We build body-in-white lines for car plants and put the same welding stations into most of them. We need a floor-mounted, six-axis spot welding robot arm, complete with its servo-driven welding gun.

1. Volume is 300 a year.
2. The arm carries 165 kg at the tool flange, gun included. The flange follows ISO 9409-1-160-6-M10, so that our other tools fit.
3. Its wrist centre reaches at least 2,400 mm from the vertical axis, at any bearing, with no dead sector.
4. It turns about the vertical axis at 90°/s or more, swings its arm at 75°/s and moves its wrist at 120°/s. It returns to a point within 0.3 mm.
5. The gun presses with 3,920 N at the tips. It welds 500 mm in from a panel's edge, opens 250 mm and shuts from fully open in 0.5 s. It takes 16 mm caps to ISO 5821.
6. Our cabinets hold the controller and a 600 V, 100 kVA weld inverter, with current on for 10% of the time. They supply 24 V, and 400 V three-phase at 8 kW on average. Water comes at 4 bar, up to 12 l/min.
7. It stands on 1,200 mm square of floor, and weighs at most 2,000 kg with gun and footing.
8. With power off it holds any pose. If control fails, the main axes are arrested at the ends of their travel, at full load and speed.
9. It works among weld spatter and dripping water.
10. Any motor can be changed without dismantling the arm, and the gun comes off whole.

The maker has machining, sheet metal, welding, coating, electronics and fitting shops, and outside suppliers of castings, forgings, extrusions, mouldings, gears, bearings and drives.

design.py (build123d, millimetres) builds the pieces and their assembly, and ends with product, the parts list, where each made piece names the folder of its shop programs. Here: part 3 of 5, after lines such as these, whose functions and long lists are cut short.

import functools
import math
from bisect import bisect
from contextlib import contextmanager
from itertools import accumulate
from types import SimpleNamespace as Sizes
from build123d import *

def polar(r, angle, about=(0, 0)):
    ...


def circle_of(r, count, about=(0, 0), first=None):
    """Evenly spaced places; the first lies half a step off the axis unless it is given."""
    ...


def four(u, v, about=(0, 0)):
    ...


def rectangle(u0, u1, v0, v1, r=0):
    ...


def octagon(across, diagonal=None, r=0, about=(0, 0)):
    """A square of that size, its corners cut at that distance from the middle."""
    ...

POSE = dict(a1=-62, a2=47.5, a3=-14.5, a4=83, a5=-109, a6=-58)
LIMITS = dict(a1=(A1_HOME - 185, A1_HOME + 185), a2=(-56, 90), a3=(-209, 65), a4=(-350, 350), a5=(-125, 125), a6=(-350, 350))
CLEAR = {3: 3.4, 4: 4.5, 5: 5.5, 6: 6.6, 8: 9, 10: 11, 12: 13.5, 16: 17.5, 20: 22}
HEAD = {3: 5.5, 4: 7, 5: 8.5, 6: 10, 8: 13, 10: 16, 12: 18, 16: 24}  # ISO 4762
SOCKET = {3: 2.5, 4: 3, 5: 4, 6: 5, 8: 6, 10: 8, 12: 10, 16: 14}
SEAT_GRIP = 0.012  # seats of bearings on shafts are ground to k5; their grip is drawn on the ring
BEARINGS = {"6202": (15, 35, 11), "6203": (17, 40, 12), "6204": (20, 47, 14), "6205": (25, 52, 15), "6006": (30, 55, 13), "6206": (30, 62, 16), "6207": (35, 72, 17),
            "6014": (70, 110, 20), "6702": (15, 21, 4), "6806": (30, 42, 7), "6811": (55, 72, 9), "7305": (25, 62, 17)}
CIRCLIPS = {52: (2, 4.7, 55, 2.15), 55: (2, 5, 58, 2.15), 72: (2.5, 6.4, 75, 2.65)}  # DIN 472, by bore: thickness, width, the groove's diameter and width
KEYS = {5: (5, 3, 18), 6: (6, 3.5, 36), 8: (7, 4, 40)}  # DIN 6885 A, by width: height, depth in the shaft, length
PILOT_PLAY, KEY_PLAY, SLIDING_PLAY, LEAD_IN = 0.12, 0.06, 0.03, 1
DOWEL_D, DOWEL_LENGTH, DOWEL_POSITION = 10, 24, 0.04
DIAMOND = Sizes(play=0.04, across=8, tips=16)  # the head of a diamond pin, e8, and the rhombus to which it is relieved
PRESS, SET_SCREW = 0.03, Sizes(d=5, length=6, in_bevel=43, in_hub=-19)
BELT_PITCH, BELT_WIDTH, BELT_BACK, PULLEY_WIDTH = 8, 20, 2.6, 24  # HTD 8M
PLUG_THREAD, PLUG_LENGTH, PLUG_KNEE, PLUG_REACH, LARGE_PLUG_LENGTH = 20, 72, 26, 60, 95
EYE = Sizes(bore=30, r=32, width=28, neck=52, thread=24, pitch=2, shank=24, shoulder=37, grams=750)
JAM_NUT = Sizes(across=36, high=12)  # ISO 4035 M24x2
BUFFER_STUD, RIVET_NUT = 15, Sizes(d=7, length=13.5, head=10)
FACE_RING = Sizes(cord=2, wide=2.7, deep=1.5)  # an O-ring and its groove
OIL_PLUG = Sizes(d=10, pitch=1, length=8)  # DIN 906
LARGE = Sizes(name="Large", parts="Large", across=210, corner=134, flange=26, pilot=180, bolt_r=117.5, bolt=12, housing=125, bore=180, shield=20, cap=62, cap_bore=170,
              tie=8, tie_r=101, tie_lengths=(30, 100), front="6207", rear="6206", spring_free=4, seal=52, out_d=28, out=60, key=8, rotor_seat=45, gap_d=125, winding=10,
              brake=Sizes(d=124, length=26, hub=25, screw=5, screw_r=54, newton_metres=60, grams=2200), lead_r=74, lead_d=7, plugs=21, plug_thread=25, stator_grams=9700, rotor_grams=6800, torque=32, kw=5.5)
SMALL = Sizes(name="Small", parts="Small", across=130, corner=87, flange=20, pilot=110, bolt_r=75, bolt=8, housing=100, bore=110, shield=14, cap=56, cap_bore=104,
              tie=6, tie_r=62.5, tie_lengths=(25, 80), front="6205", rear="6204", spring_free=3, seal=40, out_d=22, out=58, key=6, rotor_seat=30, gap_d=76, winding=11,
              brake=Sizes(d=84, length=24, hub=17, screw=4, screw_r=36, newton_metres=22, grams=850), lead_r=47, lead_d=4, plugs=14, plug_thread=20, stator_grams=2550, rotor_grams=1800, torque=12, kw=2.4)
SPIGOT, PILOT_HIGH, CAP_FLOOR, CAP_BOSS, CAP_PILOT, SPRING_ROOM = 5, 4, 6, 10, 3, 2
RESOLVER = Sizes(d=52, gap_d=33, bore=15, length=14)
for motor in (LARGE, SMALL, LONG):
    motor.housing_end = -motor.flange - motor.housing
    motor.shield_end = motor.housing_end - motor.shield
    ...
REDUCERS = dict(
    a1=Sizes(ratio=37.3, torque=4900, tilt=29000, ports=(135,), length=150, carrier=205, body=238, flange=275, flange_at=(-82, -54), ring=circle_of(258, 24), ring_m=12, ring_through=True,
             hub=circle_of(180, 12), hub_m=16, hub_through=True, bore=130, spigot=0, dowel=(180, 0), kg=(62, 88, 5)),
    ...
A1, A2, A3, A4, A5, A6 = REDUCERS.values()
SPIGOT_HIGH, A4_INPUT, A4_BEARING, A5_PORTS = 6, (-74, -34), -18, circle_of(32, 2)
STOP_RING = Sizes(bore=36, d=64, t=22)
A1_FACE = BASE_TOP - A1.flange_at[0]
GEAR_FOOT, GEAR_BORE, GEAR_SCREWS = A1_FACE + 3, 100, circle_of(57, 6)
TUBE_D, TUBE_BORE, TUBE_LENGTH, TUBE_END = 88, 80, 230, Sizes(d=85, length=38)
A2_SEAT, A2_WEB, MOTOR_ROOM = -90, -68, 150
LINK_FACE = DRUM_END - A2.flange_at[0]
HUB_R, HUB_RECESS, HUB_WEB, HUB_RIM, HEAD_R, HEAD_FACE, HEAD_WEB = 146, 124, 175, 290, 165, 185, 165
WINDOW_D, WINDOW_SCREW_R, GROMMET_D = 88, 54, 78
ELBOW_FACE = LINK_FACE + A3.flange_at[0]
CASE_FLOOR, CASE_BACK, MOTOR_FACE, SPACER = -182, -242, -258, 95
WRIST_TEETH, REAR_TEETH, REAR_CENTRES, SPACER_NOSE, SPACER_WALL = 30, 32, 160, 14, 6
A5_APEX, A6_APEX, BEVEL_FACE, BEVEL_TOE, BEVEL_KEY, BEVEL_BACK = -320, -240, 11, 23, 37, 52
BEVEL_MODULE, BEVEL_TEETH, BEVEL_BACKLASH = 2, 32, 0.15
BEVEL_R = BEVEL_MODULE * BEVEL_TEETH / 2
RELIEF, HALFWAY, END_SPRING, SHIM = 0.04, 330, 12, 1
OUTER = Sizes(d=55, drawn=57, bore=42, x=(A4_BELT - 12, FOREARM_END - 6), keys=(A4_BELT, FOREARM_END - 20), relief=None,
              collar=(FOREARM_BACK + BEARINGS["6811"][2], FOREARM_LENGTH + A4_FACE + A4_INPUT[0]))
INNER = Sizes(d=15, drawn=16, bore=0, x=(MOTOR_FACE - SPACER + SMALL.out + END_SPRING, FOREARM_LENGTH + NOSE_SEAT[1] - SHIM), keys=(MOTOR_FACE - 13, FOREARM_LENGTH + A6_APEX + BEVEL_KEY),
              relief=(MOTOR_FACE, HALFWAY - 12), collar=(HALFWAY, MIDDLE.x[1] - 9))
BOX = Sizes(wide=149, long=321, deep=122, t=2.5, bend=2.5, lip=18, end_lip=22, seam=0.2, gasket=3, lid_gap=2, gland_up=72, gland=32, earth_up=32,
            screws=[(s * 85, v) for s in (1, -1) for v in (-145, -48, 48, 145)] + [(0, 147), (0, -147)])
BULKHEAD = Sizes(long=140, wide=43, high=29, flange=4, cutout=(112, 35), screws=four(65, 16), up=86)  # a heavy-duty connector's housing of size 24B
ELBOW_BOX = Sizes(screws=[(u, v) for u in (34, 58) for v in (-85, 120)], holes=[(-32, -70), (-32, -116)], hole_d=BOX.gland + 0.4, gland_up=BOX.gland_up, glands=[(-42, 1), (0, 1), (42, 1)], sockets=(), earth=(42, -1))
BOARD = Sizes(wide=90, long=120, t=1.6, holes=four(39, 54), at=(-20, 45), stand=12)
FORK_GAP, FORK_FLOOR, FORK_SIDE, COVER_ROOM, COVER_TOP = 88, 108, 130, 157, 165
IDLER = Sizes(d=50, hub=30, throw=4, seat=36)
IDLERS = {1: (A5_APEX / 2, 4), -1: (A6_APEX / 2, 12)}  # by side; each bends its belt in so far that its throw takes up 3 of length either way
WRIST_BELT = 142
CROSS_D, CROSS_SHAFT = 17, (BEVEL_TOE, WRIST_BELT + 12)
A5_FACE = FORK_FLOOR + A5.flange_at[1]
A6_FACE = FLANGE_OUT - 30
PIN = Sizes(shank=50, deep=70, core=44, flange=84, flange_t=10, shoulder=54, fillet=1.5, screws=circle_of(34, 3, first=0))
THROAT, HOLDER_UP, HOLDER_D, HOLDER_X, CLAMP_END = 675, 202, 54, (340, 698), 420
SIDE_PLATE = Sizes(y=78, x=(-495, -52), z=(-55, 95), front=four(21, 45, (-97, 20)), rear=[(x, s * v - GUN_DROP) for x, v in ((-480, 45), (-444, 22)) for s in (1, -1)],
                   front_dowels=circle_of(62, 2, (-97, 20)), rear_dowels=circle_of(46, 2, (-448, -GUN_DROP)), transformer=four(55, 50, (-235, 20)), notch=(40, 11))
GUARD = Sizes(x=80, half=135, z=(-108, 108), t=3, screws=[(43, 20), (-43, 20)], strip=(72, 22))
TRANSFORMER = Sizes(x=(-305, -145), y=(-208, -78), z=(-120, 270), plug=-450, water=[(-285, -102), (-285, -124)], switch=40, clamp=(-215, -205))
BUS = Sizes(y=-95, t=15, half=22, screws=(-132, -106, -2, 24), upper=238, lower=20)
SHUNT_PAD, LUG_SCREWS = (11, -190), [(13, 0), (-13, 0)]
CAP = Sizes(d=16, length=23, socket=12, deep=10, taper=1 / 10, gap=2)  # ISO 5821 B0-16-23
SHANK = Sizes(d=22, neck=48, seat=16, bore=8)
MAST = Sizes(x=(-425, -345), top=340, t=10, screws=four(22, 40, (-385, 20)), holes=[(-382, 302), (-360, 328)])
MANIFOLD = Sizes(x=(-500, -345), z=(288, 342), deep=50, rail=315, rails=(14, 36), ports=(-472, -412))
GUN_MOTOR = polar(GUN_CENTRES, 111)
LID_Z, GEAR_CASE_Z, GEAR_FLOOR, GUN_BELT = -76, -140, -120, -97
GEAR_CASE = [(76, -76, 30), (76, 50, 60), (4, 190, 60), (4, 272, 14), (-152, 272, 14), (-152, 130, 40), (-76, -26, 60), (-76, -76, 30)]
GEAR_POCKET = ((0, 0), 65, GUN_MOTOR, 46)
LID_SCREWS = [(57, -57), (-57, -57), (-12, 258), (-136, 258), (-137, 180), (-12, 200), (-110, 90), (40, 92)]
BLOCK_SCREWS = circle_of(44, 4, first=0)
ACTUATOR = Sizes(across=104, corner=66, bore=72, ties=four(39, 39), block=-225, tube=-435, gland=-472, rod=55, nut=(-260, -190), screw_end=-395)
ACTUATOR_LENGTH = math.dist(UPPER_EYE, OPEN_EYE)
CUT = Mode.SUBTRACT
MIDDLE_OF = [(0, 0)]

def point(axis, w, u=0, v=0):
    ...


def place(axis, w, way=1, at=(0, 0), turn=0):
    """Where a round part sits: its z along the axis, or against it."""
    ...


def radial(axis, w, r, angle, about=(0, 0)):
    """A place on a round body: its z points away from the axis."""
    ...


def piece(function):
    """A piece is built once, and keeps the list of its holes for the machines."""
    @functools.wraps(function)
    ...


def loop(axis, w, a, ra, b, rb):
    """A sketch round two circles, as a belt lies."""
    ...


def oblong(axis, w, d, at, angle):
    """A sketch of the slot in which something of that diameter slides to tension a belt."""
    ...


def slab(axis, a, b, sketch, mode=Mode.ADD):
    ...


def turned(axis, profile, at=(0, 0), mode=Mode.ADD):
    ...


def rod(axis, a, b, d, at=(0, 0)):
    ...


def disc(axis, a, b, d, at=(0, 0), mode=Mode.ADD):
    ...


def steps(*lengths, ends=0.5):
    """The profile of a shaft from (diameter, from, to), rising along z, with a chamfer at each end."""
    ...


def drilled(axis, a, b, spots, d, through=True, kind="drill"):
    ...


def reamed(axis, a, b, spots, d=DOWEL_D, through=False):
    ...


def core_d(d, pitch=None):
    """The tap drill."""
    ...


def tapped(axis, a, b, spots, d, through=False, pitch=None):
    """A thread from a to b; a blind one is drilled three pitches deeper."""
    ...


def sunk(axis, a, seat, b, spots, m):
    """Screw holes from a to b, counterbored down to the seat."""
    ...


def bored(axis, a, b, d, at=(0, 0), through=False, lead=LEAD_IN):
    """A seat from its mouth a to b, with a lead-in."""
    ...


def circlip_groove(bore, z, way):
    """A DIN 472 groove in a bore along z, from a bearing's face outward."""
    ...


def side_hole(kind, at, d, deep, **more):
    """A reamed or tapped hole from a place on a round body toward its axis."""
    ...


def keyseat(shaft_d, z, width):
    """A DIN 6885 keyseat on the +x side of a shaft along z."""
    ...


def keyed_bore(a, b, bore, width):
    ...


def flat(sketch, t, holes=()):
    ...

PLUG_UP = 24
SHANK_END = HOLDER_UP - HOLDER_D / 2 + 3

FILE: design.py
@piece
def make_shank():
    """z from the weld toward the holder; the cap is driven onto its ISO 5821 taper."""
    shoulder = CAP.length + CAP.gap
    cone = [((CAP.socket + 0.04 + CAP.taper * (z - CAP.length)) / 2, z) for z in (CAP.length - CAP.deep + 1, shoulder)]
    # the taper in the holder is drawn as a press seat
    body = steps((CAP.d, shoulder, CAP.length + SHANK.neck), (SHANK.d, CAP.length + SHANK.neck, SHANK_END), (SHANK.seat + 0.03, SHANK_END, SHANK_END + 16))
    with BuildPart() as shank:
        turned("z", [(0, cone[0][1]), *cone, *body[1:]])
        disc("z", 0, HOLDER_UP, SHANK.bore, mode=CUT)
    return shank.part


@piece
def make_bus_bar():
    with BuildPart() as bar:
        slab("z", 0, BUS.t, rectangle(BUS.screws[0] - 12, BUS.screws[-1] + 14, -BUS.half, BUS.half))
        drilled("z", BUS.t, 0, [(x, 0) for x in BUS.screws], CLEAR[10])
    return bar.part


@piece
def make_spatter_guard():
    return flat(rectangle(-GUARD.half, GUARD.half, *GUARD.z, 3), GUARD.t, [(GUARD.screws, CLEAR[6])])


@piece
def make_guard_strip():
    (w, h), z = GUARD.strip, GUARD.screws[0][1]
    return flat(rectangle(-w, w, z - h, z + h, 3), GUARD.t, [(GUARD.screws, CLEAR[6])])


@piece
def make_mast():
    with BuildPart() as mast:
        add(flat(rectangle(*MAST.x, -38, MAST.top, 8), MAST.t, [(MAST.screws, CLEAR[8])]))
        tapped("z", MAST.t, 0, MAST.holes, 8, through=True)
    return mast.part


MANIFOLD_PORTS = [("x", MANIFOLD.x[0], -1, MANIFOLD.ports[1] + 6, [(MANIFOLD.rail, w) for w in MANIFOLD.rails]),
                  ("y", MANIFOLD.z[1], 1, MANIFOLD.rail + 1, [(MANIFOLD.ports[0], w) for w in MANIFOLD.rails]),
                  ("y", MANIFOLD.z[0], -1, MANIFOLD.rail - 1, [(u, w) for u in MANIFOLD.ports for w in MANIFOLD.rails])]


@piece
def make_manifold():
    """Flow and return lie along x; z is its thickness, y upward."""
    with BuildPart() as block:
        slab("z", 0, MANIFOLD.deep, rectangle(*MANIFOLD.x, *MANIFOLD.z))
        for axis, face, way, end, spots in MANIFOLD_PORTS:
            drilled(axis, face, end, spots, core_d(10, 1), through=False)
            tapped(axis, face, face - way * 10, spots, 10, pitch=1)
        drilled("z", MANIFOLD.deep, 0, MAST.holes, CLEAR[8])
    return block.part


@piece
def make_gear_case():
    with BuildPart() as case:
        slab("z", GEAR_CASE_Z, LID_Z, GEAR_CASE)
        slab("z", GEAR_FLOOR, LID_Z, loop("z", GEAR_FLOOR, *GEAR_POCKET), CUT)
        disc("z", GEAR_CASE_Z, GEAR_FLOOR, 48, mode=CUT)
        slab("z", GEAR_CASE_Z, GEAR_CASE_Z + SPIGOT, oblong("z", GEAR_CASE_Z, SMALL.pilot, GUN_MOTOR, 90), CUT)
        disc("z", GEAR_CASE_Z, GEAR_FLOOR, 72, GUN_MOTOR, CUT)
        tapped("z", GEAR_CASE_Z, GEAR_CASE_Z + 17, circle_of(SMALL.bolt_r, 4, GUN_MOTOR), SMALL.bolt)
        sunk("z", GEAR_FLOOR, GEAR_FLOOR - 9, GEAR_CASE_Z, BLOCK_SCREWS, 8)
        tapped("z", LID_Z, LID_Z - 15, LID_SCREWS, 6)
    return case.part


@piece
def make_gear_lid():
    with BuildPart() as lid:
        slab("z", LID_Z, -EYE.neck, GEAR_CASE)
        tapped("z", -EYE.neck, LID_Z, MIDDLE_OF, EYE.thread, through=True, pitch=EYE.pitch)
        sunk("z", -EYE.neck, -EYE.neck - 10, LID_Z, LID_SCREWS, 6)
    return lid.part


@piece
def make_bearing_block():
    _, d, b = BEARINGS["7305"]
    with BuildPart() as block:
        slab("z", ACTUATOR.block, GEAR_CASE_Z, octagon(ACTUATOR.across + 8, ACTUATOR.corner))
        bored("z", GEAR_CASE_Z, GEAR_CASE_Z - 2 * b, d)
        disc("z", ACTUATOR.block, GEAR_CASE_Z, 46, mode=CUT)
        disc("z", ACTUATOR.block, ACTUATOR.nut[1] + 1, 60, mode=CUT)
        tapped("z", GEAR_CASE_Z, GEAR_CASE_Z - 21, BLOCK_SCREWS, 8)
        tapped("z", ACTUATOR.block, ACTUATOR.block + 16, ACTUATOR.ties, 8)
    return block.part


@piece
def make_actuator_tube():
    """A length of extrusion."""
    with BuildPart() as tube:
        slab("z", ACTUATOR.tube, ACTUATOR.block, octagon(ACTUATOR.across, ACTUATOR.corner))
        add([rod("z", ACTUATOR.tube, ACTUATOR.block, d, at) for d, at in [(84, (0, 0))] + [(CLEAR[8], at) for at in ACTUATOR.ties]], mode=CUT)
    return tube.part


@piece
def make_rod_gland():
    with BuildPart() as gland:
        slab("z", ACTUATOR.gland, ACTUATOR.tube, octagon(ACTUATOR.across + 8, ACTUATOR.corner))
        disc("z", ACTUATOR.tube, ACTUATOR.tube + SPIGOT, 83.6)
        bored("z", ACTUATOR.gland, ACTUATOR.tube + SPIGOT, ACTUATOR.rod + 5, through=True)
        drilled("z", ACTUATOR.gland, ACTUATOR.tube, ACTUATOR.ties, CLEAR[8])
    return gland.part


NUT_NOSE = Sizes(d=45, pitch=1.5, length=18)
ROD_FOOT = EYE.neck - ACTUATOR_LENGTH


@piece
def make_push_rod():
    top, r = ACTUATOR.nut[0], (ACTUATOR.rod - 0.06) / 2
    core = (NUT_NOSE.d - NUT_NOSE.pitch) / 2 - 0.1
    with BuildPart() as bar:
        turned("z", [(0, ROD_FOOT), (r - 1, ROD_FOOT), (r, ROD_FOOT + 1), (r, top - 1), (r - 1, top), (NUT_NOSE.d / 2, top), (NUT_NOSE.d / 2, top - NUT_NOSE.length - 3), (core, top - NUT_NOSE.length - 3),
                     (core, top - NUT_NOSE.length - 8), (18, top - NUT_NOSE.length - 8), (18, ACTUATOR.screw_end - 5), (0, ACTUATOR.screw_end - 5)])
        tapped("z", ROD_FOOT, ROD_FOOT + EYE.shank + 4, MIDDLE_OF, EYE.thread, pitch=EYE.pitch)
    return bar.part


# ================================================================ bought parts, simplified to their catalogue sizes
def hexagon(across):
    return circle_of(across / math.sqrt(3), 6, first=0)


@piece
def cap_screw(m, length):
    r = HEAD[m] / 2
    with BuildPart() as screw:
        turned("z", [(0, -length), (m / 2 - 0.6, -length), (m / 2, 0.6 - length), (m / 2, 0), (r, 0), (r, 0.9 * m), (0.88 * r, m), (0, m)])
        slab("z", 0.45 * m, m, hexagon(SOCKET[m]), CUT)
    return screw.part


@piece
def set_screw():
    with BuildPart() as screw:
        turned("z", steps((SET_SCREW.d, -SET_SCREW.length, 0), ends=0.6))
        slab("z", -3, 0, hexagon(2.5), CUT)
    return screw.part


@piece
def hex_bolt(length, m=20):
    r, high = 0.75 * m, 0.625 * m
    with BuildPart() as bolt:
        slab("z", 0, high, hexagon(2 * r))
        turned("z", [(0, 0), (r, 0), (1.16 * r, 0.15 * high), (1.16 * r, 0.85 * high), (r, high), (0, high)], mode=Mode.INTERSECT)
        turned("z", [(0, -length), (m / 2 - 0.6, -length), (m / 2, 0.6 - length), (m / 2, 0), (0, 0)])
    return bolt.part


@piece
def nut(across, d, high):
    with BuildPart() as part:
        slab("z", 0, high, hexagon(across))
        disc("z", 0, high, d, mode=CUT)
    return part.part


@piece
def ring(bore, d, a, b):
    with BuildPart() as part:
        turned("z", rectangle(bore / 2, d / 2, a, b))
    return part.part


@piece
def lathed(*profile):
    with BuildPart() as part:
        turned("z", list(profile))
    return part.part


@piece
def diamond_pin():
    """Its lower half is round. The upper is relieved along x, and bears on two lands across it."""
    x, y = DIAMOND.across / 2, DIAMOND.tips / 2
    with BuildPart() as part:
        turned("z", steps((DOWEL_D + PRESS, 0, DOWEL_LENGTH / 2), (DOWEL_D - DIAMOND.play, DOWEL_LENGTH / 2, DOWEL_LENGTH), ends=1))
        for u, v in four(x, y):
            slab("z", DOWEL_LENGTH / 2, DOWEL_LENGTH, [(u, 0), (2 * u, 0), (2 * u, v), (0, v)], CUT)
    return part.part


@piece
def o_ring(bore, cord=3):
    with BuildPart() as part:
        Torus((bore + cord) / 2, cord / 2)
    return part.part


def lip_seal(bore, d, wide):
    r, rim, t = bore / 2, d / 2, min(2, (d - bore) / 6)
    return lathed((rim, 0), (rim, wide), (r + t, wide), (r, wide - t), (r + t, wide - 2 * t), (rim - t, wide - 1.5 * t), (rim - t, 0))

@piece
def wave_spring(d):
    """Of 0.5 strip, with four waves; it stands on z = 0, and is 0.2 higher than its room."""
    r, t = d / 2 - 0.5, 0.5
    wave = [(k * r, z) for k, z in zip((-1, -0.62, 0, 0.62, 1), (0, SPRING_ROOM + 0.2 - t) * 3)]
    with BuildPart() as part:
        slab("x", -r, r, wave + [(y, z + t) for y, z in wave[::-1]])
        turned("z", rectangle(r - 4.5, r - 0.1, -1, 2 * SPRING_ROOM), mode=Mode.INTERSECT)
    return part.part


@piece
def circlip(bore):
    """As it lies in its groove, on z = 0. Its lugs are left off"""
    t, wide, d, _ = CIRCLIPS[bore]
    with BuildPart() as part:
        turned("z", rectangle(d / 2 - wide, d / 2, 0, t))
        slab("z", 0, t, [(0, 0), polar(d, -20), polar(d, 20)], CUT)
    return part.part


def bearing_rings(name):
    """The balls are drawn as a ridge on the inner ring, in the outer ring's groove"""
    d, outside, b = BEARINGS[name]
    split, crest = (d / 2 + share * (outside - d) for share in (0.12, 0.2))
    track = lambda gap: [(split + gap, 0), (split + gap, b / 4 - gap), (crest + gap, b / 4 - gap), (crest + gap, 3 * b / 4 + gap), (split + gap, 3 * b / 4 + gap), (split + gap, b)]
    return [lathed((r, 0), *track(gap), (r, b)) for r, gap in (((d - SEAT_GRIP) / 2, 0), (outside / 2, 0.05))]


@piece
def key(width):
    """Its foot lies on x = 0, its length along z."""
    high, _, length = KEYS[width]
    with BuildPart() as part:
        slab("x", 0, high, loop("x", 0, (0, (width - length) / 2), width / 2, (0, (length - width) / 2), width / 2))
    return part.part


def pitch_r(teeth):
    return teeth * BELT_PITCH / math.pi / 2


@piece
def pulley(teeth, bore, key_width, hub, pressed):
    """Its middle is z = 0. A motor's has a hub on -z and no flanges, and slips into its slack belt. The teeth are left smooth."""
    r, h = pitch_r(teeth) - 0.7, PULLEY_WIDTH / 2
    with BuildPart() as part:
        if hub:
            disc("z", -h, h, 2 * r)
            disc("z", -h - hub, -h, 40)
        else:
            turned("z", [(0, -h), (r + 4, -h), (r + 4, 1.5 - h), (r, 1.5 - h), (r, h - 1.5), (r + 4, h - 1.5), (r + 4, h), (0, h)])
        keyed_bore(-h - hub, h, bore - PRESS * pressed, key_width)
        if not pressed:
            tapped("x", -20 if hub else -r, 1 - bore / 2, [(0, SET_SCREW.in_hub if hub else 0)], SET_SCREW.d, through=True)
    return part.part


@piece
def belt(first, second, centres):
    with BuildPart() as part:
        for grow, mode in ((BELT_BACK, Mode.ADD), (0, CUT)):
            slab("z", -BELT_WIDTH / 2, BELT_WIDTH / 2, loop("z", -BELT_WIDTH / 2, (0, 0), pitch_r(first) - 0.68 + grow, (centres, 0), pitch_r(second) - 0.68 + grow), mode)
    return part.part


def belt_bend(centres, up):
    """The angle by which an idler halfway bends each half of a span, and the belt's length."""
    reach, apart = pitch_r(WRIST_TEETH) - 0.66 + BELT_BACK + IDLER.d / 2, math.hypot(centres / 2, up)
    angle = math.asin(reach / apart) - math.asin(up / apart)
    return math.degrees(angle), centres + BELT_PITCH * WRIST_TEETH + 2 * math.sqrt(apart ** 2 - reach ** 2) + 2 * reach * angle


@piece
def bent_belt(centres, up):
    angle = belt_bend(centres, up)[0]
    with BuildPart() as part:
        for grow, mode in ((BELT_BACK, Mode.ADD), (0, CUT)):
            r, back = pitch_r(WRIST_TEETH) - 0.68 + grow, IDLER.d / 2 + 0.02 + BELT_BACK - grow
            arcs = [[point("z", -BELT_WIDTH / 2, *polar(radius, a, at)) for a in angles]
                    for at, radius, angles in (((0, 0), r, (90 - angle, 180, 270)), ((centres, 0), r, (270, 0, 90 + angle)), ((centres / 2, up), back, (270 + angle, 270, 270 - angle)))]
            edges = [edge for arc, following in zip(arcs, arcs[1:] + arcs[:1]) for edge in (Edge.make_three_point_arc(*arc), Edge.make_line(arc[2], following[0]))]
            slab("z", -BELT_WIDTH / 2, BELT_WIDTH / 2, Face(Wire(edges)), mode)
    return part.part


@piece
def idler_hub():
    """It turns about its screw, which stands off its middle; z = 0 on the fork's floor."""
    high, screw = WRIST_BELT - FORK_FLOOR + PULLEY_WIDTH / 2, (IDLER.throw, 0)
    with BuildPart() as part:
        disc("z", 0, high, IDLER.hub)
        turned("z", rectangle(IDLER.hub / 2 - 1, IDLER.hub / 2 + 2, high - 16, high - 8))
        sunk("z", high, IDLER.seat, 0, [screw], 8)
    return part.part


def idler_wheel():
    r, hub, z = IDLER.d / 2, IDLER.hub / 2 + 0.05, WRIST_BELT - FORK_FLOOR
    return lathed((hub, z - 11), (r, z - 11), (r, z + 11), (hub, z + 11), (hub, z + 4.05), (hub + 2, z + 4.05), (hub + 2, z - 4.05), (hub, z - 4.05))


def rivet_nut():
    r, t = RIVET_NUT.d / 2, BOX.t
    return lathed((2.5, -RIVET_NUT.length), (r, -RIVET_NUT.length), (r, -t - 1.5), (r + 1.2, -t - 1.5), (r + 1.2, -t), (r, -t), (r, 0), (RIVET_NUT.head / 2, 0), (RIVET_NUT.head / 2, BOX.lid_gap), (2.5, BOX.lid_gap))


@piece
def lid_gasket():
    """The lid squeezes it down to the heads of the rivet nuts."""
    w, l = BOX.wide / 2, BOX.long / 2
    with BuildPart() as part:
        add(flat(rectangle(-w - BOX.lip, w + BOX.lip, -l, l, 4), BOX.gasket, [(BOX.screws, RIVET_NUT.head)]))
        slab("z", 0, BOX.gasket, rectangle(5 - w, w - 5, BOX.end_lip - l, l - BOX.end_lip), CUT)
    return part.part


@piece
def bulkhead():
    """The housing with its insert; its long side is x."""
    w = BULKHEAD.wide / 2
    with BuildPart() as part:
        add(flat(rectangle(-BULKHEAD.long / 2, BULKHEAD.long / 2, -w, w, 3), BULKHEAD.flange, [(BULKHEAD.screws, CLEAR[4])]))
        slab("z", BULKHEAD.flange, BULKHEAD.high, rectangle(-60, 60, -w, w, 5))
        slab("z", BULKHEAD.high - 12, BULKHEAD.high, rectangle(-55, 55, 5 - w, w - 5, 2), CUT)
        slab("z", -6, 0, rectangle(-52, 52, 5 - w, w - 5, 2))
    return part.part


def tooth_gap(share):
    """A bevel's gap on the back cone, at that share of the way from the apex."""
    half = lambda h: math.pi * BEVEL_MODULE / 4 + BEVEL_BACKLASH / 4 + h * math.tan(math.radians(20)) + 1.2 * h * h / BEVEL_R
    heights = [1.2 * BEVEL_MODULE * k for k in (1, 0, -1)]
    p = [Vector(BEVEL_R + h / math.sqrt(2), s * half(h), BEVEL_R - h / math.sqrt(2)) * share for s in (1, -1) for h in heights[::s]]
    return Wire([Edge.make_three_point_arc(*p[:3]), Edge.make_line(p[2], p[3]), Edge.make_three_point_arc(*p[3:]), Edge.make_line(p[5], p[0])])


@piece
def bevel(bore):
    """A mitre gear with its apex at the origin; a gap lies a quarter of a pitch from the keyway."""
    toe, tip, hub = 1 - BEVEL_FACE / BEVEL_R, BEVEL_MODULE / math.sqrt(2), bore / 2 + 8
    gap = Solid.make_loft([tooth_gap(toe - 0.05), tooth_gap(1.05)], ruled=True)
    with BuildPart() as part:
        turned("z", [(0, BEVEL_TOE), (2 * toe * BEVEL_R - BEVEL_TOE, BEVEL_TOE), (toe * (BEVEL_R + tip), toe * (BEVEL_R - tip)), (BEVEL_R + tip, BEVEL_R - tip), (BEVEL_R - 4, BEVEL_R + 4),
                     (hub, BEVEL_R + 4), (hub, BEVEL_BACK - 2), (bore / 2 + 3, BEVEL_BACK - 2), (bore / 2 + 3, BEVEL_BACK), (0, BEVEL_BACK)])
        add([gap.rotate(Axis.Z, 360 * (k + 0.25) / BEVEL_TEETH) for k in range(BEVEL_TEETH)], mode=CUT)
        keyed_bore(BEVEL_TOE, BEVEL_BACK, bore, 5)
        tapped("x", -hub, 1 - bore / 2, [(0, SET_SCREW.in_bevel)], SET_SCREW.d, through=True)
    return part.part


@piece
def coupling():
    a, step_at, b = MOTOR_FACE - SPACER + 10, INNER.x[0] - END_SPRING, MOTOR_FACE - 3
    with BuildPart() as part:
        disc("z", a, b, 44)
        keyed_bore(a, step_at, SMALL.out_d - PRESS, SMALL.key)
        keyed_bore(step_at, b, INNER.d + 0.04, 5)  # it pushes on, so that the motor can be changed alone
    return part.part


def seal_at(r):
    return r.flange_at[1] + 9 if r is A5 else r.flange_at[0] - 9


def main_bearing(r):
    return rectangle(r.carrier - 1, r.carrier + 4, -r.length / 2 - 12, -r.length / 2 + 12)


def grease_ways(r):
    return [radial("z", sum(r.flange_at) / 2, r.flange, angle) for angle in r.ports]


@piece
def reducer_case(r):
    (a, b), z = r.flange_at, seal_at(r)
    with BuildPart() as case:
        turned("z", rectangle(r.carrier + 0.05, r.body - PILOT_PLAY / 2, -r.length, -4))
        turned("z", rectangle(r.body - 3, r.flange, a, b))
        turned("z", rectangle(r.body - 2.5, r.body + 1, z - 2, z + 2), mode=CUT)
        turned("z", rectangle(r.carrier - 1, r.carrier + 4.05, -r.length / 2 - 12.05, -r.length / 2 + 12.05), mode=CUT)
        if r.ring_through:
            drilled("z", a, b, r.ring, CLEAR[r.ring_m])
        else:
            tapped("z", a, b, r.ring, r.ring_m, through=True)
        for at in grease_ways(r):
            side_hole("tap", at, OIL_PLUG.d, r.flange - r.carrier + 1, through=True, pitch=OIL_PLUG.pitch)
    return case.part


HUB_SEAT = {16: -130, 12: -97, 10: -62}


@piece
def reducer_carrier(r):
    with BuildPart() as carrier:
        disc("z", -r.length, 0, 2 * r.carrier)
        turned("z", main_bearing(r))
        if r.spigot:
            turned("z", steps((r.spigot - PILOT_PLAY, -1, SPIGOT_HIGH), ends=0.8))
        if r is A6:
            disc("z", BEVEL_BACK + 2 - A6_FACE, -r.length, 44)
        disc("z", -200, 1 if r is A1 else -32 if r is A4 else -14, r.bore, mode=CUT)
        if r in (A1, A5, A6):
            disc("z", -r.length / 2 - 5.05, -r.length / 2 + 5.05, r.bore + 6.1, mode=CUT)
        if r is A4:
            disc("z", -33, 0, 46, mode=CUT)
            disc("z", A4_BEARING, SPIGOT_HIGH, BEARINGS["6006"][1], mode=CUT)
            circlip_groove(BEARINGS["6006"][1], A4_BEARING + BEARINGS["6006"][2], 1)
        if r is A5:
            tapped("z", -r.length, 12 - r.length, A5_PORTS, OIL_PLUG.d, pitch=OIL_PLUG.pitch)
        if r.hub_through:
            sunk("z", -r.length, HUB_SEAT[r.hub_m], 0, r.hub, r.hub_m)
        else:
            tapped("z", 0, -2 * r.hub_m - 3, r.hub, r.hub_m)
        reamed("z", 0, -DOWEL_LENGTH / 2, [r.dowel])
    return carrier.part


@piece
def reducer_input(r):
    with BuildPart() as part:
        if r in (A1, A5, A6):
            disc("z", -r.length / 2 - 5, -r.length / 2 + 5, r.bore + 6)
        if r is A1:
            disc("z", -110, GEAR_FOOT - A1_FACE, r.bore - 0.1)
            disc("z", 0, 12, GEAR_BORE - PILOT_PLAY)
            disc("z", -110, 12, TUBE_D + 3, mode=CUT)
            tapped("z", GEAR_FOOT - A1_FACE, -12, GEAR_SCREWS, 6)
        elif r in (A2, A3):
            face = A2_SEAT - LINK_FACE if r is A2 else ELBOW_FACE - HEAD_FACE
            disc("z", face + 10, face + 74, 51.9)
            disc("z", face + 10, -20, r.bore - 0.1)
            keyed_bore(face, face + LARGE.out + 1, LARGE.out_d - 0.02, LARGE.key)
        elif r is A4:
            disc("z", *A4_INPUT, r.bore - 0.1)
            keyed_bore(*A4_INPUT, OUTER.d - 2 * PRESS, 5)
        else:
            end, seat = (A5_FACE - CROSS_SHAFT[1], A5_FACE - WRIST_BELT) if r is A5 else (CROSS_SHAFT[0] - A6_FACE, BEVEL_KEY - A6_FACE)
            turned("z", steps((CROSS_D, end, -r.length if r is A5 else BEVEL_BACK - A6_FACE), (r.bore - 0.1, -r.length if r is A5 else BEVEL_BACK - A6_FACE, -16)))
            keyseat(CROSS_D, seat, 5)
    return part.part


def stator(m):
    a, b, r, g = m.stack_top, m.stack_top - m.stack, m.bore / 2, m.gap_d / 2
    return lathed((g, b), (g + 3, b), (g + 3, b - m.winding, 4), (r - 7, b - m.winding, 4), (r - 7, b), (r - 0.04, b), (r - 0.04, a), (r - 7, a), (r - 7, a + m.winding, 4), (g + 3, a + m.winding, 4), (g + 3, a), (g, a))


@piece
def brake_magnet(m):
    """z = 0 on the rear shield."""
    with BuildPart() as part:
        turned("z", [(m.brake.hub / 2 + 8, 0), (m.brake.d / 2, 0), (m.brake.d / 2, -6), (m.brake.screw_r - 5, -6), (m.brake.screw_r - 5, -m.brake.length), (m.brake.hub / 2 + 8, -m.brake.length)])
        drilled("z", 0, -6, m.brake_screws, CLEAR[m.brake.screw])
    return part.part


@piece
def brake_armature(m):
    hub, z = m.brake.hub / 2, -m.brake.length - 0.3
    with BuildPart() as part:
        turned("z", [(0, -6), (hub + 7, -6), (hub + 7, z), (m.brake.screw_r - 6, z), (m.brake.screw_r - 6, z - 5), (0, z - 5)])
        keyed_bore(z - 5, -6, m.brake.hub - PRESS, 5)
    return part.part


def plug():
    """A round socket with its mating plug; the thread is below z = 0."""
    return lathed((5, -10), (10, -10), (10, 0), (13, 0), (13, 6), (11, 6), (11, 18), (13.5, 18), (13.5, 38), (11.5, 40), (11.5, PLUG_LENGTH - 10), (9, PLUG_LENGTH), (7, PLUG_LENGTH), (7, 20), (5, 20))


def large_plug():
    r, end = LARGE.plug_thread / 2, LARGE_PLUG_LENGTH
    return lathed((8, -10), (r, -10), (r, 0), (20, 0), (20, 6), (18, 6), (18, 22), (23, 22), (23, 48), (19, 50), (19, end - 12), (11, end), (8, end))


@piece
def angled_plug():
    """A plug with an elbow; its cable leaves toward +y."""
    with BuildPart() as part:
        turned("z", [(0, -10), (10, -10), (10, 0), (13, 0), (13, 6), (12, 6), (12, PLUG_KNEE + 12, 6), (0, PLUG_KNEE + 12)])
        turned("y", [(0, 0), (11, 0), (11, 18), (13.5, 18), (13.5, 38), (11.5, 40), (11.5, 52), (9, PLUG_REACH), (7, PLUG_REACH), (7, 20), (0, 20)], (0, PLUG_KNEE))
    return part.part


@piece
def gland(d, bore):
    with BuildPart() as part:
        turned("z", [(0, -10), (d / 2, -10), (d / 2, 0), (d / 2 + 1, 0), (d / 2 + 1, 26, 6), (0, 26)])
        slab("z", 0, 5, hexagon(d + 4))
        disc("z", -10, 26, bore, mode=CUT)
    return part.part


@piece
def rod_end(eye):
    """The eye's axis is y, its shank points to -z."""
    r, w, edge = eye.bore / 2, eye.width / 2, PIN.fillet
    with BuildPart() as part:
        disc("y", -w, w, 2 * eye.r - 2)
        slab("z", -eye.shoulder, -r, rectangle(-17, 17, 0.5 - w, w - 0.5, 8))
        disc("z", -eye.neck - eye.shank, -eye.shoulder, eye.thread)
        turned("y", [(0, -w), (r + edge, -w), (r, edge - w), (r, w - edge), (r + edge, w), (0, w)], mode=CUT)
    return part.part


def buffer(d, high):
    return lathed((0, -BUFFER_STUD), (5, -BUFFER_STUD), (5, 0), (d / 2, 0), (d / 2, high - 12), (d / 2 - 7, high, 4), (0, high))


@piece
def cable_clamp(bore):
    """The cables run along x."""
    with BuildPart() as part:
        turned("z", [(0, -9), (4, -9), (4, 0), (9, 0), (9, 10), (0, 10)])
        disc("x", -10, 10, bore + 10, (0, bore / 2 + 12))
        disc("x", -10, 10, bore, (0, bore / 2 + 12), CUT)
    return part.part


def accumulator():
    return lathed((3, -12), (9, -12), (9, 0), (16, 0), (16, 18), (60, 24, 42), (60, 134, 46), (12, 138), (12, 150), (0, 150), (0, 132), (55, 129, 41), (55, 29, 37), (3, 24))


@piece
def screw_plug(d=20):
    with BuildPart() as part:
        disc("z", -OIL_PLUG.length, 0, d)
        slab("z", -5, 0, hexagon(d / 2), CUT)
    return part.part


def hose_fitting():
    return lathed((3, -8), (5, -8), (5, 0), (9, 0), (9, 16), (7.5, 18), (7.5, 28), (3, 28))


@piece
def spacer():
    with BuildPart() as part:
        slab("z", 0, BOARD.stand, hexagon(5.5))
        disc("z", -BOX.t, 0, 3)
        tapped("z", BOARD.stand, BOARD.stand - 7, MIDDLE_OF, 3)
    return part.part


@piece
def ball_screw():
    with BuildPart() as part:
        turned("z", steps((32, ACTUATOR.screw_end, GEAR_CASE_Z - 34), (25, GEAR_CASE_Z - 34, GEAR_CASE_Z + 16), (20, GEAR_CASE_Z + 16, GUN_BELT + 14)))
        keyseat(20, GUN_BELT, 5)
    return part.part


def ball_nut():
    (a, b), r = ACTUATOR.nut, NUT_NOSE.d / 2
    return lathed((16.05, a - NUT_NOSE.length), (r, a - NUT_NOSE.length), (r, a), (28, a), (28, b), (16.05, b))


@piece
def transformer():
    (x0, x1), (y0, y1), (z0, z1) = TRANSFORMER.x, TRANSFORMER.y, TRANSFORMER.z
    middle = ((x0 + x1) / 2 - 10, (y0 + y1) / 2)
    with BuildPart() as part:
        slab("z", z0, z1, rectangle(x0, x1, y0, y1, 10))
        slab("z", z0 - 130, z0, rectangle(x0 + 8, x1 - 30, y0 + 10, y1 - 10, 14))
        turned("z", [(0, z0 - 130), (36, z0 - 130), (36, z0 - 190), (28, z0 - 196), (28, TRANSFORMER.plug - 28, 20), (0, TRANSFORMER.plug - 28)], middle)
        disc("x", middle[0], middle[0] - 85, 40, (middle[1], TRANSFORMER.plug))
        for z in (BUS.upper, BUS.lower):
            slab("y", BUS.y, y1 - 1, rectangle(x1 - 5, BUS.screws[1] + 14, z - BUS.half, z + BUS.half))
            tapped("y", BUS.y, y1 - 1, [(x, z) for x in BUS.screws[:2]], 10, through=True)
        tapped("z", z1, z1 - 10, TRANSFORMER.water, 10, pitch=1)
        tapped("y", y0 + 10, y0 + 22, [TRANSFORMER.clamp], 8)
        sunk("y", y0, y1 - 22, y1, SIDE_PLATE.transformer, 10)
    return part.part


@piece
def shunt_lug(tap):
    """The pressed end of the laminated shunt, on z = 0."""
    with BuildPart() as part:
        slab("z", 0, 16, rectangle(-28, 28, -BUS.half, BUS.half, 2))
        if tap:
            tapped("z", 0, 16, LUG_SCREWS, 10, through=True)
        else:
            drilled("z", 0, 16, LUG_SCREWS, CLEAR[10])
    return part.part


# ================================================================ parts list and order of assembly
pieces, shapes, places, joins, order = {}, {}, {}, [], []
bodies, joints, couples = {"base": []}, [], []
benches = [order]
ORANGE, BLACK, STEEL, BRIGHT = "#dd6a28 paint", "black paint", "steel", "aluminium"
IRON, A356, ALU, DC01, S235, CRMO = "ductile iron", "aluminium A356", "aluminium 6061-T6", "steel DC01", "mild steel S235", "alloy steel 42CrMo4"


def made(material, finish, *names):
    for name in names:
        folder = name.lower().replace(" ", "_")
        pieces[name], shapes[name] = {"folder": folder, "material": material, "finish": finish}, globals()["make_" + folder]


def bought(name, title, shape, **more):
    pieces[name], shapes[name] = {"bought": title, **more}, shape
    return name


def thread(d, pitch, a, b, male=True):
    return [{"male": male, "d": d, "pitch": pitch, "from": [0, 0, a], "to": [0, 0, b]}]


def spot(at, *p):
    return [round(v, 4) for v in (at * Pos(*p)).position] if p else [round(v, 4) for v in at.position]


def heading(at, *way):
    return [round(v, 7) for v in (at * Pos(*way)).position - at.position]


def copy(name, body, at):
    places.setdefault(name, []).append(at)
    bodies.setdefault(body, []).append(f"{name}-{len(places[name])}")
    return bodies[body][-1]


def step(copies, at=None, come=None, path=None, **more):
    """come: the move out of its place, in the frame at; path: several such moves."""
    if come:
        length = Vector(come).length
        more.update({"from": heading(at, *(Vector(come) / length)), "travel": round(length)})
    if path:
        more["path"] = [heading(at, *move) for move in path]
    benches[-1].append({"put": copies, **more})


def put(name, body, at, come=None, **more):
    step([it := copy(name, body, at)], at, (0, 0, come) if isinstance(come, (int, float)) else come, **more)
    return it


def several(name, body, ats, come):
    step(copies := [copy(name, body, at) for at in ats], ats[0], (0, 0, come))
    return copies


@contextmanager
def bench(name, at, come):
    """What is put inside is built aside, and then fitted as one."""
    benches.append([])
    yield
    inside = benches.pop()
    benches[-1].append({"group": name, "steps": inside})
    step(["@" + name], at, **({"path": come} if isinstance(come, list) else {"come": (0, 0, come) if isinstance(come, (int, float)) else come}))


def join(a, b, how="press"):
    joins.append([a, b, how])


# All screws are of grade 12.9, and are set with thread locker.
def screws(m, length, body, link, axis, seat, way, spots):
    name = bought(f"Screw M{m}x{length}", f"ISO4762 M{m}x{length}", lambda: cap_screw(m, length), finish="blackened steel")
    return several(name, body, [link * place(axis, seat, way, s) for s in spots], length + 4)


def washed_screws(m, length, body, link, axis, seat, way, spots):
    """Screws on small hardened washers, over slots and on aluminium that carries much."""
    bore, d, t = {8: (8.4, 15, 1.6), 12: (13, 20, 2)}[m]
    name = bought(f"Washer M{m}", f"washer ISO 7092 size {m}, 300 HV", lambda: ring(bore, d, 0, t), material="steel C45", finish="blackened steel", grams=m / 4)
    several(name, body, [link * place(axis, seat, way, s) for s in spots], 10)
    screws(m, length, body, link, axis, seat + way * t, way, spots)


def tie_rods(m, length, body, link, foot, seat, spots):
    """Rods that stand on the link's z = foot, with their nuts on z = seat."""
    way = 1 if seat > foot else -1
    shape = lambda: lathed((0, -length), (m / 2 - 0.6, -length), (m / 2, 0.6 - length), (m / 2, 0), (0, 0))
    several(bought(f"Tie rod M{m}", f"ROD M{m}x{length}", shape, finish="zinc steel"), body, [link * place("z", foot + way * length, way, s) for s in spots], length + 4)
    nuts(m, body, [link * place("z", seat, way, s) for s in spots])


NUT_HIGH = {6: 5.2, 8: 6.8, 10: 8.4, 12: 10.8, 16: 14.8}


def plain_nut(m):
    return bought(f"Nut M{m}", f"ISO4032 M{m}", lambda: nut(HEAD[m], m, NUT_HIGH[m]), finish="blackened steel")


def nuts(m, body, ats):
    several(plain_nut(m), body, ats, 3 * m)


def dowel(body, at, deep, come):
    name = bought("Dowel", f"ISO2338 {DOWEL_D}x{DOWEL_LENGTH}", lambda: lathed(*steps((DOWEL_D, 0, DOWEL_LENGTH), ends=1)))
    return put(name, body, at * Pos(0, 0, -deep), come)


def pin_pair(body, link, axis, face, way, spots, come, seat, through=None):
    """A dowel places the piece and a diamond pin clocks it, so that the distance of their holes may scatter.
    through: the piece, if it is there already; the diamond pin then goes in head first, and its shank sits in that piece."""
    a, b = (point(axis, face, *s) for s in spots)
    name = bought("Diamond pin", f"diamond locating pin {DOWEL_D} x {DOWEL_LENGTH}, hardened, head e8, round shank s6", diamond_pin, material="bearing steel 100Cr6", finish=STEEL, grams=13)
    join(dowel(body, link * place(axis, face, way, spots[0]), DOWEL_LENGTH / 2, come), seat)
    s = -1 if through else 1
    join(put(name, body, link * Location(Plane(b, x_dir=b - a, z_dir=point(axis, s * way))) * Pos(0, 0, -DOWEL_LENGTH / 2), s * come), through or seat)


def fit_key(width, body, shaft, shaft_d, z, way_out=0):
    high, deep, length = KEYS[width]
    name = bought(f"Key {width}", f"parallel key DIN 6885 A {width}x{high}x{length}", lambda: key(width), material="steel C45", finish=STEEL, grams=round(width * high * length * 0.0074))
    at = shaft * Pos(shaft_d / 2 - deep, 0, z)
    return put(name, body, at, path=[(deep + 4, 0, 0), (0, 0, way_out)]) if way_out else put(name, body, at, (40, 0, 0))


def bearing(size, turning, fixed, at, come):
    d, outside, b = BEARINGS[size]
    stock = size in ("6202", "6203", "6204", "6205")
    title = f"BEARING {size}" if stock else f"{'angular contact' if size[0] == '7' else 'sealed deep groove'} ball bearing {size}, {d}x{outside}x{b}"
    grams = lambda share: {} if stock else dict(material="bearing steel 100Cr6", finish=STEEL, grams=round(share * (outside ** 2 - d ** 2) * b * 0.0044, 1))
    rings = [copy(bought(f"Bearing {size} {which}", title, lambda k=k: bearing_rings(size)[k], **grams(share)), body, at)
             for k, (which, share, body) in enumerate((("inner", 0.35, turning), ("outer", 0.65, fixed)))]
    step(rings, at, (0, 0, come))
    return rings


def fit_circlip(body, at, bore, come):
    t, wide, *_ = CIRCLIPS[bore]
    put(bought(f"Circlip {bore}", f"circlip DIN 472 {bore}x{t}", lambda: circlip(bore), material="spring steel", finish="blackened steel", grams=round(bore * wide * t * 0.02), flexible=True), body, at, come)


def fit_seal(body, at, size, come, seat):
    bore, d, wide = size
    name = bought(f"Seal {bore}x{d}", f"radial shaft seal {bore}x{d}x{wide} FKM", lambda: lip_seal(*size), material="rubber FKM", finish="black rubber", grams=round((d * d - bore * bore) * wide * 0.0012, 1))
    join(put(name, body, at, come), seat)


def fit_o_ring(body, at, bore, come=None, **more):
    put(bought(f"O ring {bore}", f"ORING {bore}x{FACE_RING.cord}", lambda: o_ring(bore, FACE_RING.cord), material="rubber NBR"), body, at, come, **more)


def fit_plug(body, at):
    name = bought("Oil plug", "socket plug DIN 906 M10x1, with thread sealant", lambda: screw_plug(OIL_PLUG.d), material=S235, finish="zinc steel", grams=4, threads=thread(OIL_PLUG.d, OIL_PLUG.pitch, 0, -OIL_PLUG.length))
    put(name, body, at * Pos(0, 0, -0.5), 12)


def fit_nipple(body, at, **way):
    shape = lambda: lathed((0, -7), (4, -7), (4, 0), (5, 0), (5, 4), (2.2, 4), (2.2, 7), (3.2, 8.5), (2, 11), (0, 11))
    put(bought("Grease nipple", "grease nipple DIN 71412 A, M8", shape, finish="zinc steel", grams=5, threads=thread(8, 1.25, 0, -7)), body, at, **way)


def hinge(name, on, moves, at, axis=(0, 0, 1), **more):
    joints.append({"name": name, "type": "hinge", "on": on, "moves": moves, "at": spot(at), "axis": heading(at, *axis), **more})


def axis_of(name, on, moves, at, axis):
    hinge(name, on, moves, at, axis, range=[v - POSE[name] for v in LIMITS[name]])


def servo(m, name, fixed, at, come, fittings=None, turns_with=None):
    """Builds a motor on the bench, with what sits on its shaft, and fits it. Its rotor is a body of its own."""
    rotor, size, shared = f"{name} rotor", f"{m.name} motor", f"{m.parts} motor"
    kit = f"frameless AC servo motor {m.bore} x {m.stack}, 400 V {m.kw} kW, {m.torque} N m at stall, 3300 rpm, with thermistor"
    brake = f"permanent-magnet holding brake 24 V {round(m.brake.d / 5)} W {m.brake.newton_metres} N m"
    resolver = "hollow-shaft resolver size 21, 7 V 10 kHz"
    top, front, rear = m.housing_end + SPIGOT, BEARINGS[m.front], BEARINGS[m.rear]
    far = m.out - m.end + 30
    back = at * Pos(0, 0, m.housing_end - (LARGE if m is LARGE else SMALL).housing_end)
    with bench(f"{name} motor", at, come):
        shaft = put(f"{size} shaft", rotor, at)
        magnets = put(bought(f"{size} rotor", kit, lambda: ring(m.rotor_seat - 0.04, m.gap_d - 1.4, m.stack_top - m.stack, m.stack_top), finish="dark grey steel", grams=m.rotor_grams), rotor, at, far)
        aft = bearing(m.rear, rotor, fixed, at * Pos(0, 0, top - rear[2]), -130)
        with bench(f"{name} front shield", at, 120):  # it goes onto the shaft by a sleeve on the bearing's inner ring
            shield = put(f"{shared} front shield", fixed, at)
            fore = bearing(m.front, rotor, fixed, at * Pos(0, 0, -m.flange), -30)
            fit_circlip(fixed, at * place("z", -m.flange, -1), front[1], 20)
        fit_seal(fixed, at * Pos(0, 0, -4), (front[0], m.seal, 7), 80, shield)
        if m is LARGE:
            fit_o_ring(fixed, at * Pos(0, 0, FACE_RING.deep / 2), m.pilot, 70)
        housing = put(f"{size} housing", fixed, at, -far)
        winding = put(bought(f"{size} stator", kit, lambda: stator(m), finish="copper", grams=m.stator_grams), fixed, at, -far)
        screws(m.tie, m.tie_lengths[0], fixed, at, "z", -m.tie - 1, 1, m.ties)
        fit_key(m.key, rotor, at, m.out_d, m.key_at)
        driven = fittings(rotor) if fittings else None  # while the shaft's rear end is still free to stand on the anvil
        put(bought(f"{shared} wave spring", f"bearing preload wave spring for a {rear[1]} bore, 0.5 thick, {m.spring_free} high when free", lambda: wave_spring(rear[1]), material="spring steel", finish="blackened steel", grams=3, flexible=True),
            fixed, at * Pos(0, 0, top - rear[2] - SPRING_ROOM), -110)
        put(f"{shared} rear shield", fixed, back, -130)
        fit_key(5, rotor, at, m.brake.hub, m.brake_key)
        behind = at * Pos(0, 0, m.shield_end)
        halves = [copy(bought(f"{shared} brake", brake, lambda: brake_magnet(m), finish=STEEL, grams=round(m.brake.grams * 0.8)), fixed, behind),
                  copy(bought(f"{shared} brake armature", brake, lambda: brake_armature(m), finish=STEEL, grams=round(m.brake.grams * 0.2)), rotor, behind)]
        step(halves, at, (0, 0, -90))
        screws(m.brake.screw, 12 if m.brake.screw == 4 else 16, fixed, at, "z", m.shield_end - 6, -1, m.brake_screws)
        end = at * Pos(0, 0, m.end)
        coils = [copy(bought("Resolver stator", resolver, lambda: ring(RESOLVER.gap_d, RESOLVER.d, -6, RESOLVER.length - 6), finish="copper", grams=110), fixed, end),
                 copy(bought("Resolver rotor", resolver, lambda: ring(RESOLVER.bore - 0.02, RESOLVER.gap_d - 0.6, -4, RESOLVER.length - 6), finish=STEEL, grams=50), rotor, end)]
        step(coils, at, (0, 0, -40))
        cap = put(f"{shared} cap", fixed, back, -90)
        screws(m.tie, m.tie_lengths[1], fixed, at, "z", m.end, -1, m.ties)
        for title, what, s in (("Power plug", "6 poles, 630 V 30 A, for motor and brake", 1), ("Signal plug", "12 poles, for resolver and thermistor", -1)):
            kind, shape, mouth = ("angled", angled_plug, place("y", PLUG_REACH, 1, (0, PLUG_KNEE))) if name in ("a4", "a5", "gun") else ("straight", plug, Pos(0, 0, PLUG_LENGTH))
            socket = at * place("x", m.across / 2, 1, (s * m.plugs, m.end + PLUG_UP))
            if m is LARGE and s > 0:
                kind, mouth = "large", Pos(0, 0, LARGE_PLUG_LENGTH)
                bought(f"{title} {kind}", "keyed round connector M40, straight, 6 poles, 630 V 70 A, for motor and brake", large_plug, finish="black plastic", grams=380, threads=thread(m.plug_thread, 1.5, 0, -10))
            else:
                bought(f"{title} {kind}", f"keyed round connector M23, {kind}, {what}", shape, finish="black plastic", grams=100, threads=thread(PLUG_THREAD, 1.5, 0, -10))
            put(f"{title} {kind}", fixed, socket, 30)
            plugs.setdefault(name, []).append(socket * mouth)
        for pair in ((magnets, shaft), (fore[0], shaft), (aft[0], shaft), (halves[1], shaft), (coils[1], shaft)):
            join(*pair)
        join(winding, housing, "glue")
        join(coils[0], cap, "glue")
    hinge(rotor, turns_with or fixed, rotor, at)
    return Sizes(by=[winding, magnets], driven=driven, shaft=shaft, size=m, body=fixed, at=at)


plugs, ports = {}, {}


def reducer(name, case, carrier, driven, come, first=None):
    """case, carrier, driven: the body and place of each of its three parts. The input gears of A2 to A4 come apart from it, and go in on their shafts.
    first: fits the input gear, where the reducer goes on over it."""
    r, label = REDUCERS[name], name.upper()
    title = f"cycloidal reducer {2 * r.flange} mm, ratio {r.ratio}, {r.torque} N m, with angular contact main bearings for {r.tilt} N m, lip seal and grease"
    parts = [copy(bought(f"{label} reducer {part}", title, functools.partial(shape, r), material=CRMO, finish=finish, grams=round(kg * 1000)), *where)
             for part, shape, finish, kg, where in zip(("case", "carrier", "input"), (reducer_case, reducer_carrier, reducer_input), (BASE_PAINT if r is A1 else "dark grey paint", STEEL, STEEL), r.kg, (case, carrier, driven))]
    seal = bought(f"{label} O ring", f"ORING {2 * r.body - 5}x3", lambda: o_ring(2 * r.body - 5), material="rubber NBR")
    if first:
        first(parts[2])
    with bench(f"{label} reducer", case[1], come):
        step(parts[:2] if r in (A2, A3, A4) else parts)
        put(seal, case[0], case[1] * Pos(0, 0, seal_at(r)), in_place="opened")
        for at in grease_ways(r):
            fit_plug(case[0], case[1] * at)
        for at in A5_PORTS if r is A5 else ():
            fit_plug(carrier[0], carrier[1] * place("z", -r.length, -1, at))
    return parts


def fit_input(gear, at):
    step([gear], at, (0, 0, LARGE.out + 10))
    return gear


def reduce(follows, drive, ratio, a, b):
    couples.append({"follows": follows, "drive": drive, "ratio": ratio, "between": [a, b], "unit": True})


def mesh(follows, drive, ratio, a, b):
    couples.append({"follows": follows, "drive": drive, "ratio": ratio, "between": [a, b]})


def fit_set_screw(body, at, bore, z, come):
    name = bought("Set screw", f"ISO4026 M{SET_SCREW.d}x{SET_SCREW.length}", set_screw, finish="blackened steel")
    put(name, body, at * place("x", -bore / 2 - SET_SCREW.length, -1, (0, z)), come)


def fit_pulley(body, at, come, bore, teeth=WRIST_TEETH, hub=0, pressed=False):
    width = SMALL.key if bore == SMALL.out_d else 5
    name = bought(f"Pulley {teeth} bore {bore}", f"timing pulley HTD {teeth}-8M-20, bore {bore} with keyway", lambda: pulley(teeth, bore, width, hub, pressed), material="steel C45", finish=STEEL, grams=round(0.14 * (4 * pitch_r(teeth) ** 2 - bore ** 2)))
    wheel = put(name, body, at, come)
    if not pressed:
        fit_set_screw(body, at, bore, SET_SCREW.in_hub if hub else 0, 36)
    return wheel


def fit_belt(body, at, length, shape):
    length = BELT_PITCH * round(length / BELT_PITCH)
    return put(bought(f"Belt {length}", f"toothed belt HTD {length}-8M-20", shape, material="rubber CR", finish="black rubber", grams=round(length * 0.11)), body, at, in_place="wound")


def fit_straight_belt(body, at, centres, teeth):
    return fit_belt(body, at, 2 * centres + BELT_PITCH * sum(teeth) / 2 + (pitch_r(teeth[0]) - pitch_r(teeth[1])) ** 2 / centres, lambda: belt(*teeth, centres))


def fit_wrist_belt(name, side, follows, drive, pulleys):
    """The belt goes over the flanges with 24 to spare; then the idler is set on its back, and turned about its screw."""
    x, up = IDLERS[side]
    band = fit_belt("fork", FORK * place("y", side * WRIST_BELT, -1, (2 * x, 0)), belt_bend(-2 * x, up)[1], lambda: bent_belt(-2 * x, up))
    title, at = f"eccentric belt tensioner with a smooth roller {IDLER.d} on a sealed ball bearing", FORK * place("y", side * FORK_FLOOR, side, IDLERS[side])
    parts = [copy(bought(f"Idler {part}", title, shape, material="steel C45", finish=STEEL, grams=grams), body, at) for part, shape, grams, body in (("hub", idler_hub, 230, "fork"), ("wheel", idler_wheel, 200, name))]
    step(parts, at, (0, 0, 60))
    screws(8, 50, "fork", at, "z", IDLER.seat, 1, [(IDLER.throw, 0)])
    hinge(name, "fork", name, at * Pos(0, 0, WRIST_BELT - FORK_FLOOR))
    couples.append({"follows": follows, "drive": drive, "between": pulleys, "belt": band})
    couples.append({"follows": name, "drive": drive, "between": [parts[1], pulleys[1]], "belt": band, "crossed": True})


def fit_bevel(body, at, bore=CROSS_D, come=-50):
    # the slight lengthwise curve of the teeth is left out
    title = f"zerol bevel gear 1:1, module {BEVEL_MODULE}, {BEVEL_TEETH} teeth, bore {bore}, hardened and ground"
    name = bought(f"Bevel gear bore {bore}", title, lambda: bevel(bore), material="case-hardening steel 16MnCr5", finish=STEEL, grams=310)
    gear = put(name, body, at, come)
    fit_set_screw(body, at, bore, SET_SCREW.in_bevel, 14)
    return gear


def fit_gland(body, at, leave, name="Cable gland", title="cable gland M32x1.5, with a sealing insert to suit its cables"):
    put(bought(name, title, lambda: gland(BOX.gland, 25), material="PA6", finish="dark grey plastic", grams=45, threads=thread(BOX.gland, 1.5, 0, -10)), body, at, 30)
    put(bought("Gland nut", "lock nut M32x1.5", lambda: nut(36, BOX.gland, 6), material="PA6", finish="dark grey plastic", grams=6, threads=thread(BOX.gland, 1.5, 0, 6, False)), body, at * Pos(0, 0, -BOX.t - 6), path=leave)


SOCKETS = {1: ("Motor socket", "heavy-duty connector X30, size 24B, modular: 12 poles 690 V 40 A, 32 poles 500 V 16 A, and earth"),
           -1: ("Weld socket", "heavy-duty connector X40, size 24B: 6 poles 690 V 100 A in pairs, 6 auxiliary poles, and earth")}


def fit_earth(body, box, which):
    u, side = which.earth
    inward, leave = box * place("y", side * (BOX.long / 2 - BOX.t), -side, (u, BOX.earth_up)), [(0, 0, 24), (0, side * BOX.deep, 0)]
    screws(6, 16, body, inward, "z", -BOX.t, -1, MIDDLE_OF)
    put(plain_nut(6), body, inward, path=leave)
    put(bought("Earth lug", "ring terminal M6 with serrated washer", lambda: ring(6.4, 14, 0, 1), material="copper", finish="zinc steel", grams=1), body, inward * Pos(0, 0, NUT_HIGH[6]), path=leave)
    put(plain_nut(6), body, inward * Pos(0, 0, NUT_HIGH[6] + 1), path=leave)

def fit_box(name, board, body, box, which, *round_entry):
    with bench(name, box, 30):
        tray = put(name, body, box)
        title = bought("Rivet nut", "rivet nut M5 x 13.5, flat head", rivet_nut, material=S235, finish="zinc steel", grams=2, set=True, threads=thread(5, 0.8, -5, -RIVET_NUT.length, False))
        for it in several(title, body, [box * Pos(*s, BOX.deep) for s in BOX.screws], 20):
            join(it, tray, "stake")
        fit_earth(body, box, which)
        for at in which.holes if which is ELBOW_BOX else ():
            fit_gland(body, box * place("z", 0, -1, at), [(0, 0, -BOX.deep)])
    screws(6, 12, body, box, "z", BOX.t, 1, which.screws)
    for u, side in which.glands:
        fit_gland(body, box * place("y", side * BOX.long / 2, side, (u, which.gland_up)), [(0, 0, -24), (0, -side * BOX.deep, 0)], *round_entry)
    for side in which.sockets:
        at = box * place("y", side * BOX.long / 2, side, (0, BULKHEAD.up))
        put(bought(*SOCKETS[side], bulkhead, finish="grey paint", grams=480), body, at, 30)
        screws(4, 8, body, at, "z", BULKHEAD.flange, 1, BULKHEAD.screws)
    under = box * Pos(*BOARD.at, BOX.t)
    several(bought("Board spacer", "hexagon spacer M3 x 12, male and female", spacer, material="brass C360", finish="brass", grams=3, threads=thread(3, 0.5, 0, -BOX.t)), body, [under * Pos(*s) for s in BOARD.holes], 130)
    put(board, body, under * Pos(0, 0, BOARD.stand), 130)
    screws(3, 6, body, under, "z", BOARD.stand + BOARD.t, 1, BOARD.holes)
    put(bought("Lid gasket", "closed-cell EPDM foam strip 22 x 3, self-adhesive", lid_gasket, material="foam", finish="black rubber", grams=9), body, box * Pos(0, 0, BOX.deep), 30)
    put("Box lid", body, box * Pos(0, 0, BOX.deep + BOX.lid_gap), 30)
    screws(5, 16, body, box, "z", BOX.deep + BOX.lid_gap + BOX.t, 1, BOX.screws)


def fit_rod_end(body, at, eye=EYE):
    name = bought("Rod end" if eye is EYE else "Large rod end", f"rod end, maintenance-free plain bearing {eye.bore}, male M24x2", lambda: rod_end(eye), material="steel C45", finish="zinc steel", grams=eye.grams,
                  threads=thread(eye.thread, eye.pitch, -eye.shoulder, -eye.neck - eye.shank))
    return put(name, body, at, 40)


def fit_locked_eye(body, at):
    """The eye is turned until it lies in line with its fork, and is locked there by its jam nut."""
    name = bought("Jam nut", f"ISO4035 M{EYE.thread}x{EYE.pitch}", lambda: nut(JAM_NUT.across, EYE.thread, JAM_NUT.high), finish="zinc steel")
    with bench(f"{body} eye", at, 40):
        eye = fit_rod_end(body, at)
        put(name, body, at * Pos(0, 0, -EYE.neck), -50)
    return eye


def retain(body, at):
    """A washer and screw on the end of a pin; z points away from it."""
    put(bought("Pin washer", "large washer DIN 440 M12, 44 x 4", lambda: ring(13.5, 44, 0, 4), material=S235, finish="zinc steel", grams=43), body, at, 20)
    screws(12, 20, body, at, "z", 4, 1, MIDDLE_OF)


def fit_bush(body, at, bore, d, length, come, seat):
    name = bought(f"Bush {bore}", f"plain bush, bronze and PTFE, {bore}x{d}x{length}", lambda: ring(bore + 0.06, d, 0, length), material="sintered bronze", finish="bronze", grams=round((d * d - bore * bore) * length * 0.0065))
    join(put(name, body, at, come), seat)


def fit_grommet(body, at, t, d=GROMMET_D):
    r = d / 2
    shape = lambda: lathed((r - 4, -3), (r + 2, -3), (r + 2, 0), (r, 0), (r, t), (r + 4, t), (r + 4, t + 4), (r - 4, t + 4))
    put(bought(f"Grommet {d}", f"rubber grommet {d} / {d - 8}", shape, material="rubber EPDM", finish="black rubber", grams=20), body, at, 20)


def fit_hose(body, at):
    put(bought("Hose fitting", "push-on hose fitting M10x1, 6 bore", hose_fitting, material="brass C360", finish="brass", grams=28, threads=thread(10, 1, 0, -8)), body, at, 14)
    return at * Pos(0, 0, 28)


def fit_buffer(body, at, d, high):
    put(bought(f"Buffer {high}", f"polyurethane stop buffer {d} x {high}, stud M10", lambda: buffer(d, high), finish="black rubber", grams=round(d * d * high / 1000), threads=thread(10, 1.5, 0, -BUFFER_STUD)), body, at, 20)


def fit_stop_ring(body, at, come):
    title = f"polyurethane ring buffer {STOP_RING.d} x {STOP_RING.bore} x {STOP_RING.t}, 90 Shore A"
    return put(bought("Stop ring", title, lambda: ring(STOP_RING.bore - 0.9, STOP_RING.d, 0, STOP_RING.t), material="TPU", finish="black rubber", grams=58), body, at, come)


def fit_clamp(body, at, bore):
    put(bought(f"Cable clamp {bore}", f"hinged cable clamp {bore}, stud M8", lambda: cable_clamp(bore), material="PA6", finish="dark grey plastic", grams=bore * 0.6, threads=thread(8, 1.25, 0, -9)), body, at, 14)


BASE_PAINT = "#a5573a paint"
made(S235, "#8f3b2e paint", "Floor plate", "Pad")
made(IRON, BASE_PAINT, "Base")
made(IRON, ORANGE, "Column", "Link arm")
made(A356, ORANGE, "Forearm", "Fork", "Tilt housing", "Wrist cover")  # all but the covers are heat treated to T6
made(DC01, ORANGE, "Base box", "Elbow box", "Box lid", "Front cover", "Hub cover", "Window cover")
made(S235, ORANGE, "Gland plate", "Fork pocket")
made(S235, "zinc steel", "Mast")
made("structural steel S355", "zinc steel", "Cable tube", "Stop bracket", "Stop slide")
made(CRMO, "blackened steel", "Hose guide")
made(IRON, STEEL, "Piston")
made("FR4", "green", "Resolver board", "Brake board")
made("case-hardening steel 16MnCr5", STEEL, "Centre gear", "Pinion")
made(CRMO, STEEL, "Balancer pin", "Stop rod", "Stop pin", "Outer shaft", "Middle shaft", "Inner shaft", "Cross shaft", "Tool flange", "Pivot pin", "Eye pin", "Piston rod", "Push rod")
made("steel C45", STEEL, "Sleeve", "A5 spacer", "Large motor shaft", "Small motor shaft", "Gun motor shaft")
made("structural steel S355", BLACK, "Barrel", "Barrel cap", "Barrel head")
made(ALU, ORANGE, "Belt case", "Motor plate", "Gun adapter")
made(ALU, BLACK, *(f"{size} motor {part}" for size in ("Large", "Small") for part in ("front shield", "rear shield", "cap")), "Motor spacer", "Side plate", "Pivot plate")
made("aluminium 6063-T6", BLACK, "Large motor housing", "Small motor housing", "Gun motor housing", "Actuator tube")
made(ALU, BRIGHT, "Gear case", "Gear lid", "Bearing block", "Rod gland")
made(ALU, "#4a5fb0 paint", "Manifold")
made("brass CC754S", "#e6c866 brass", "Fixed arm", "Moving arm")
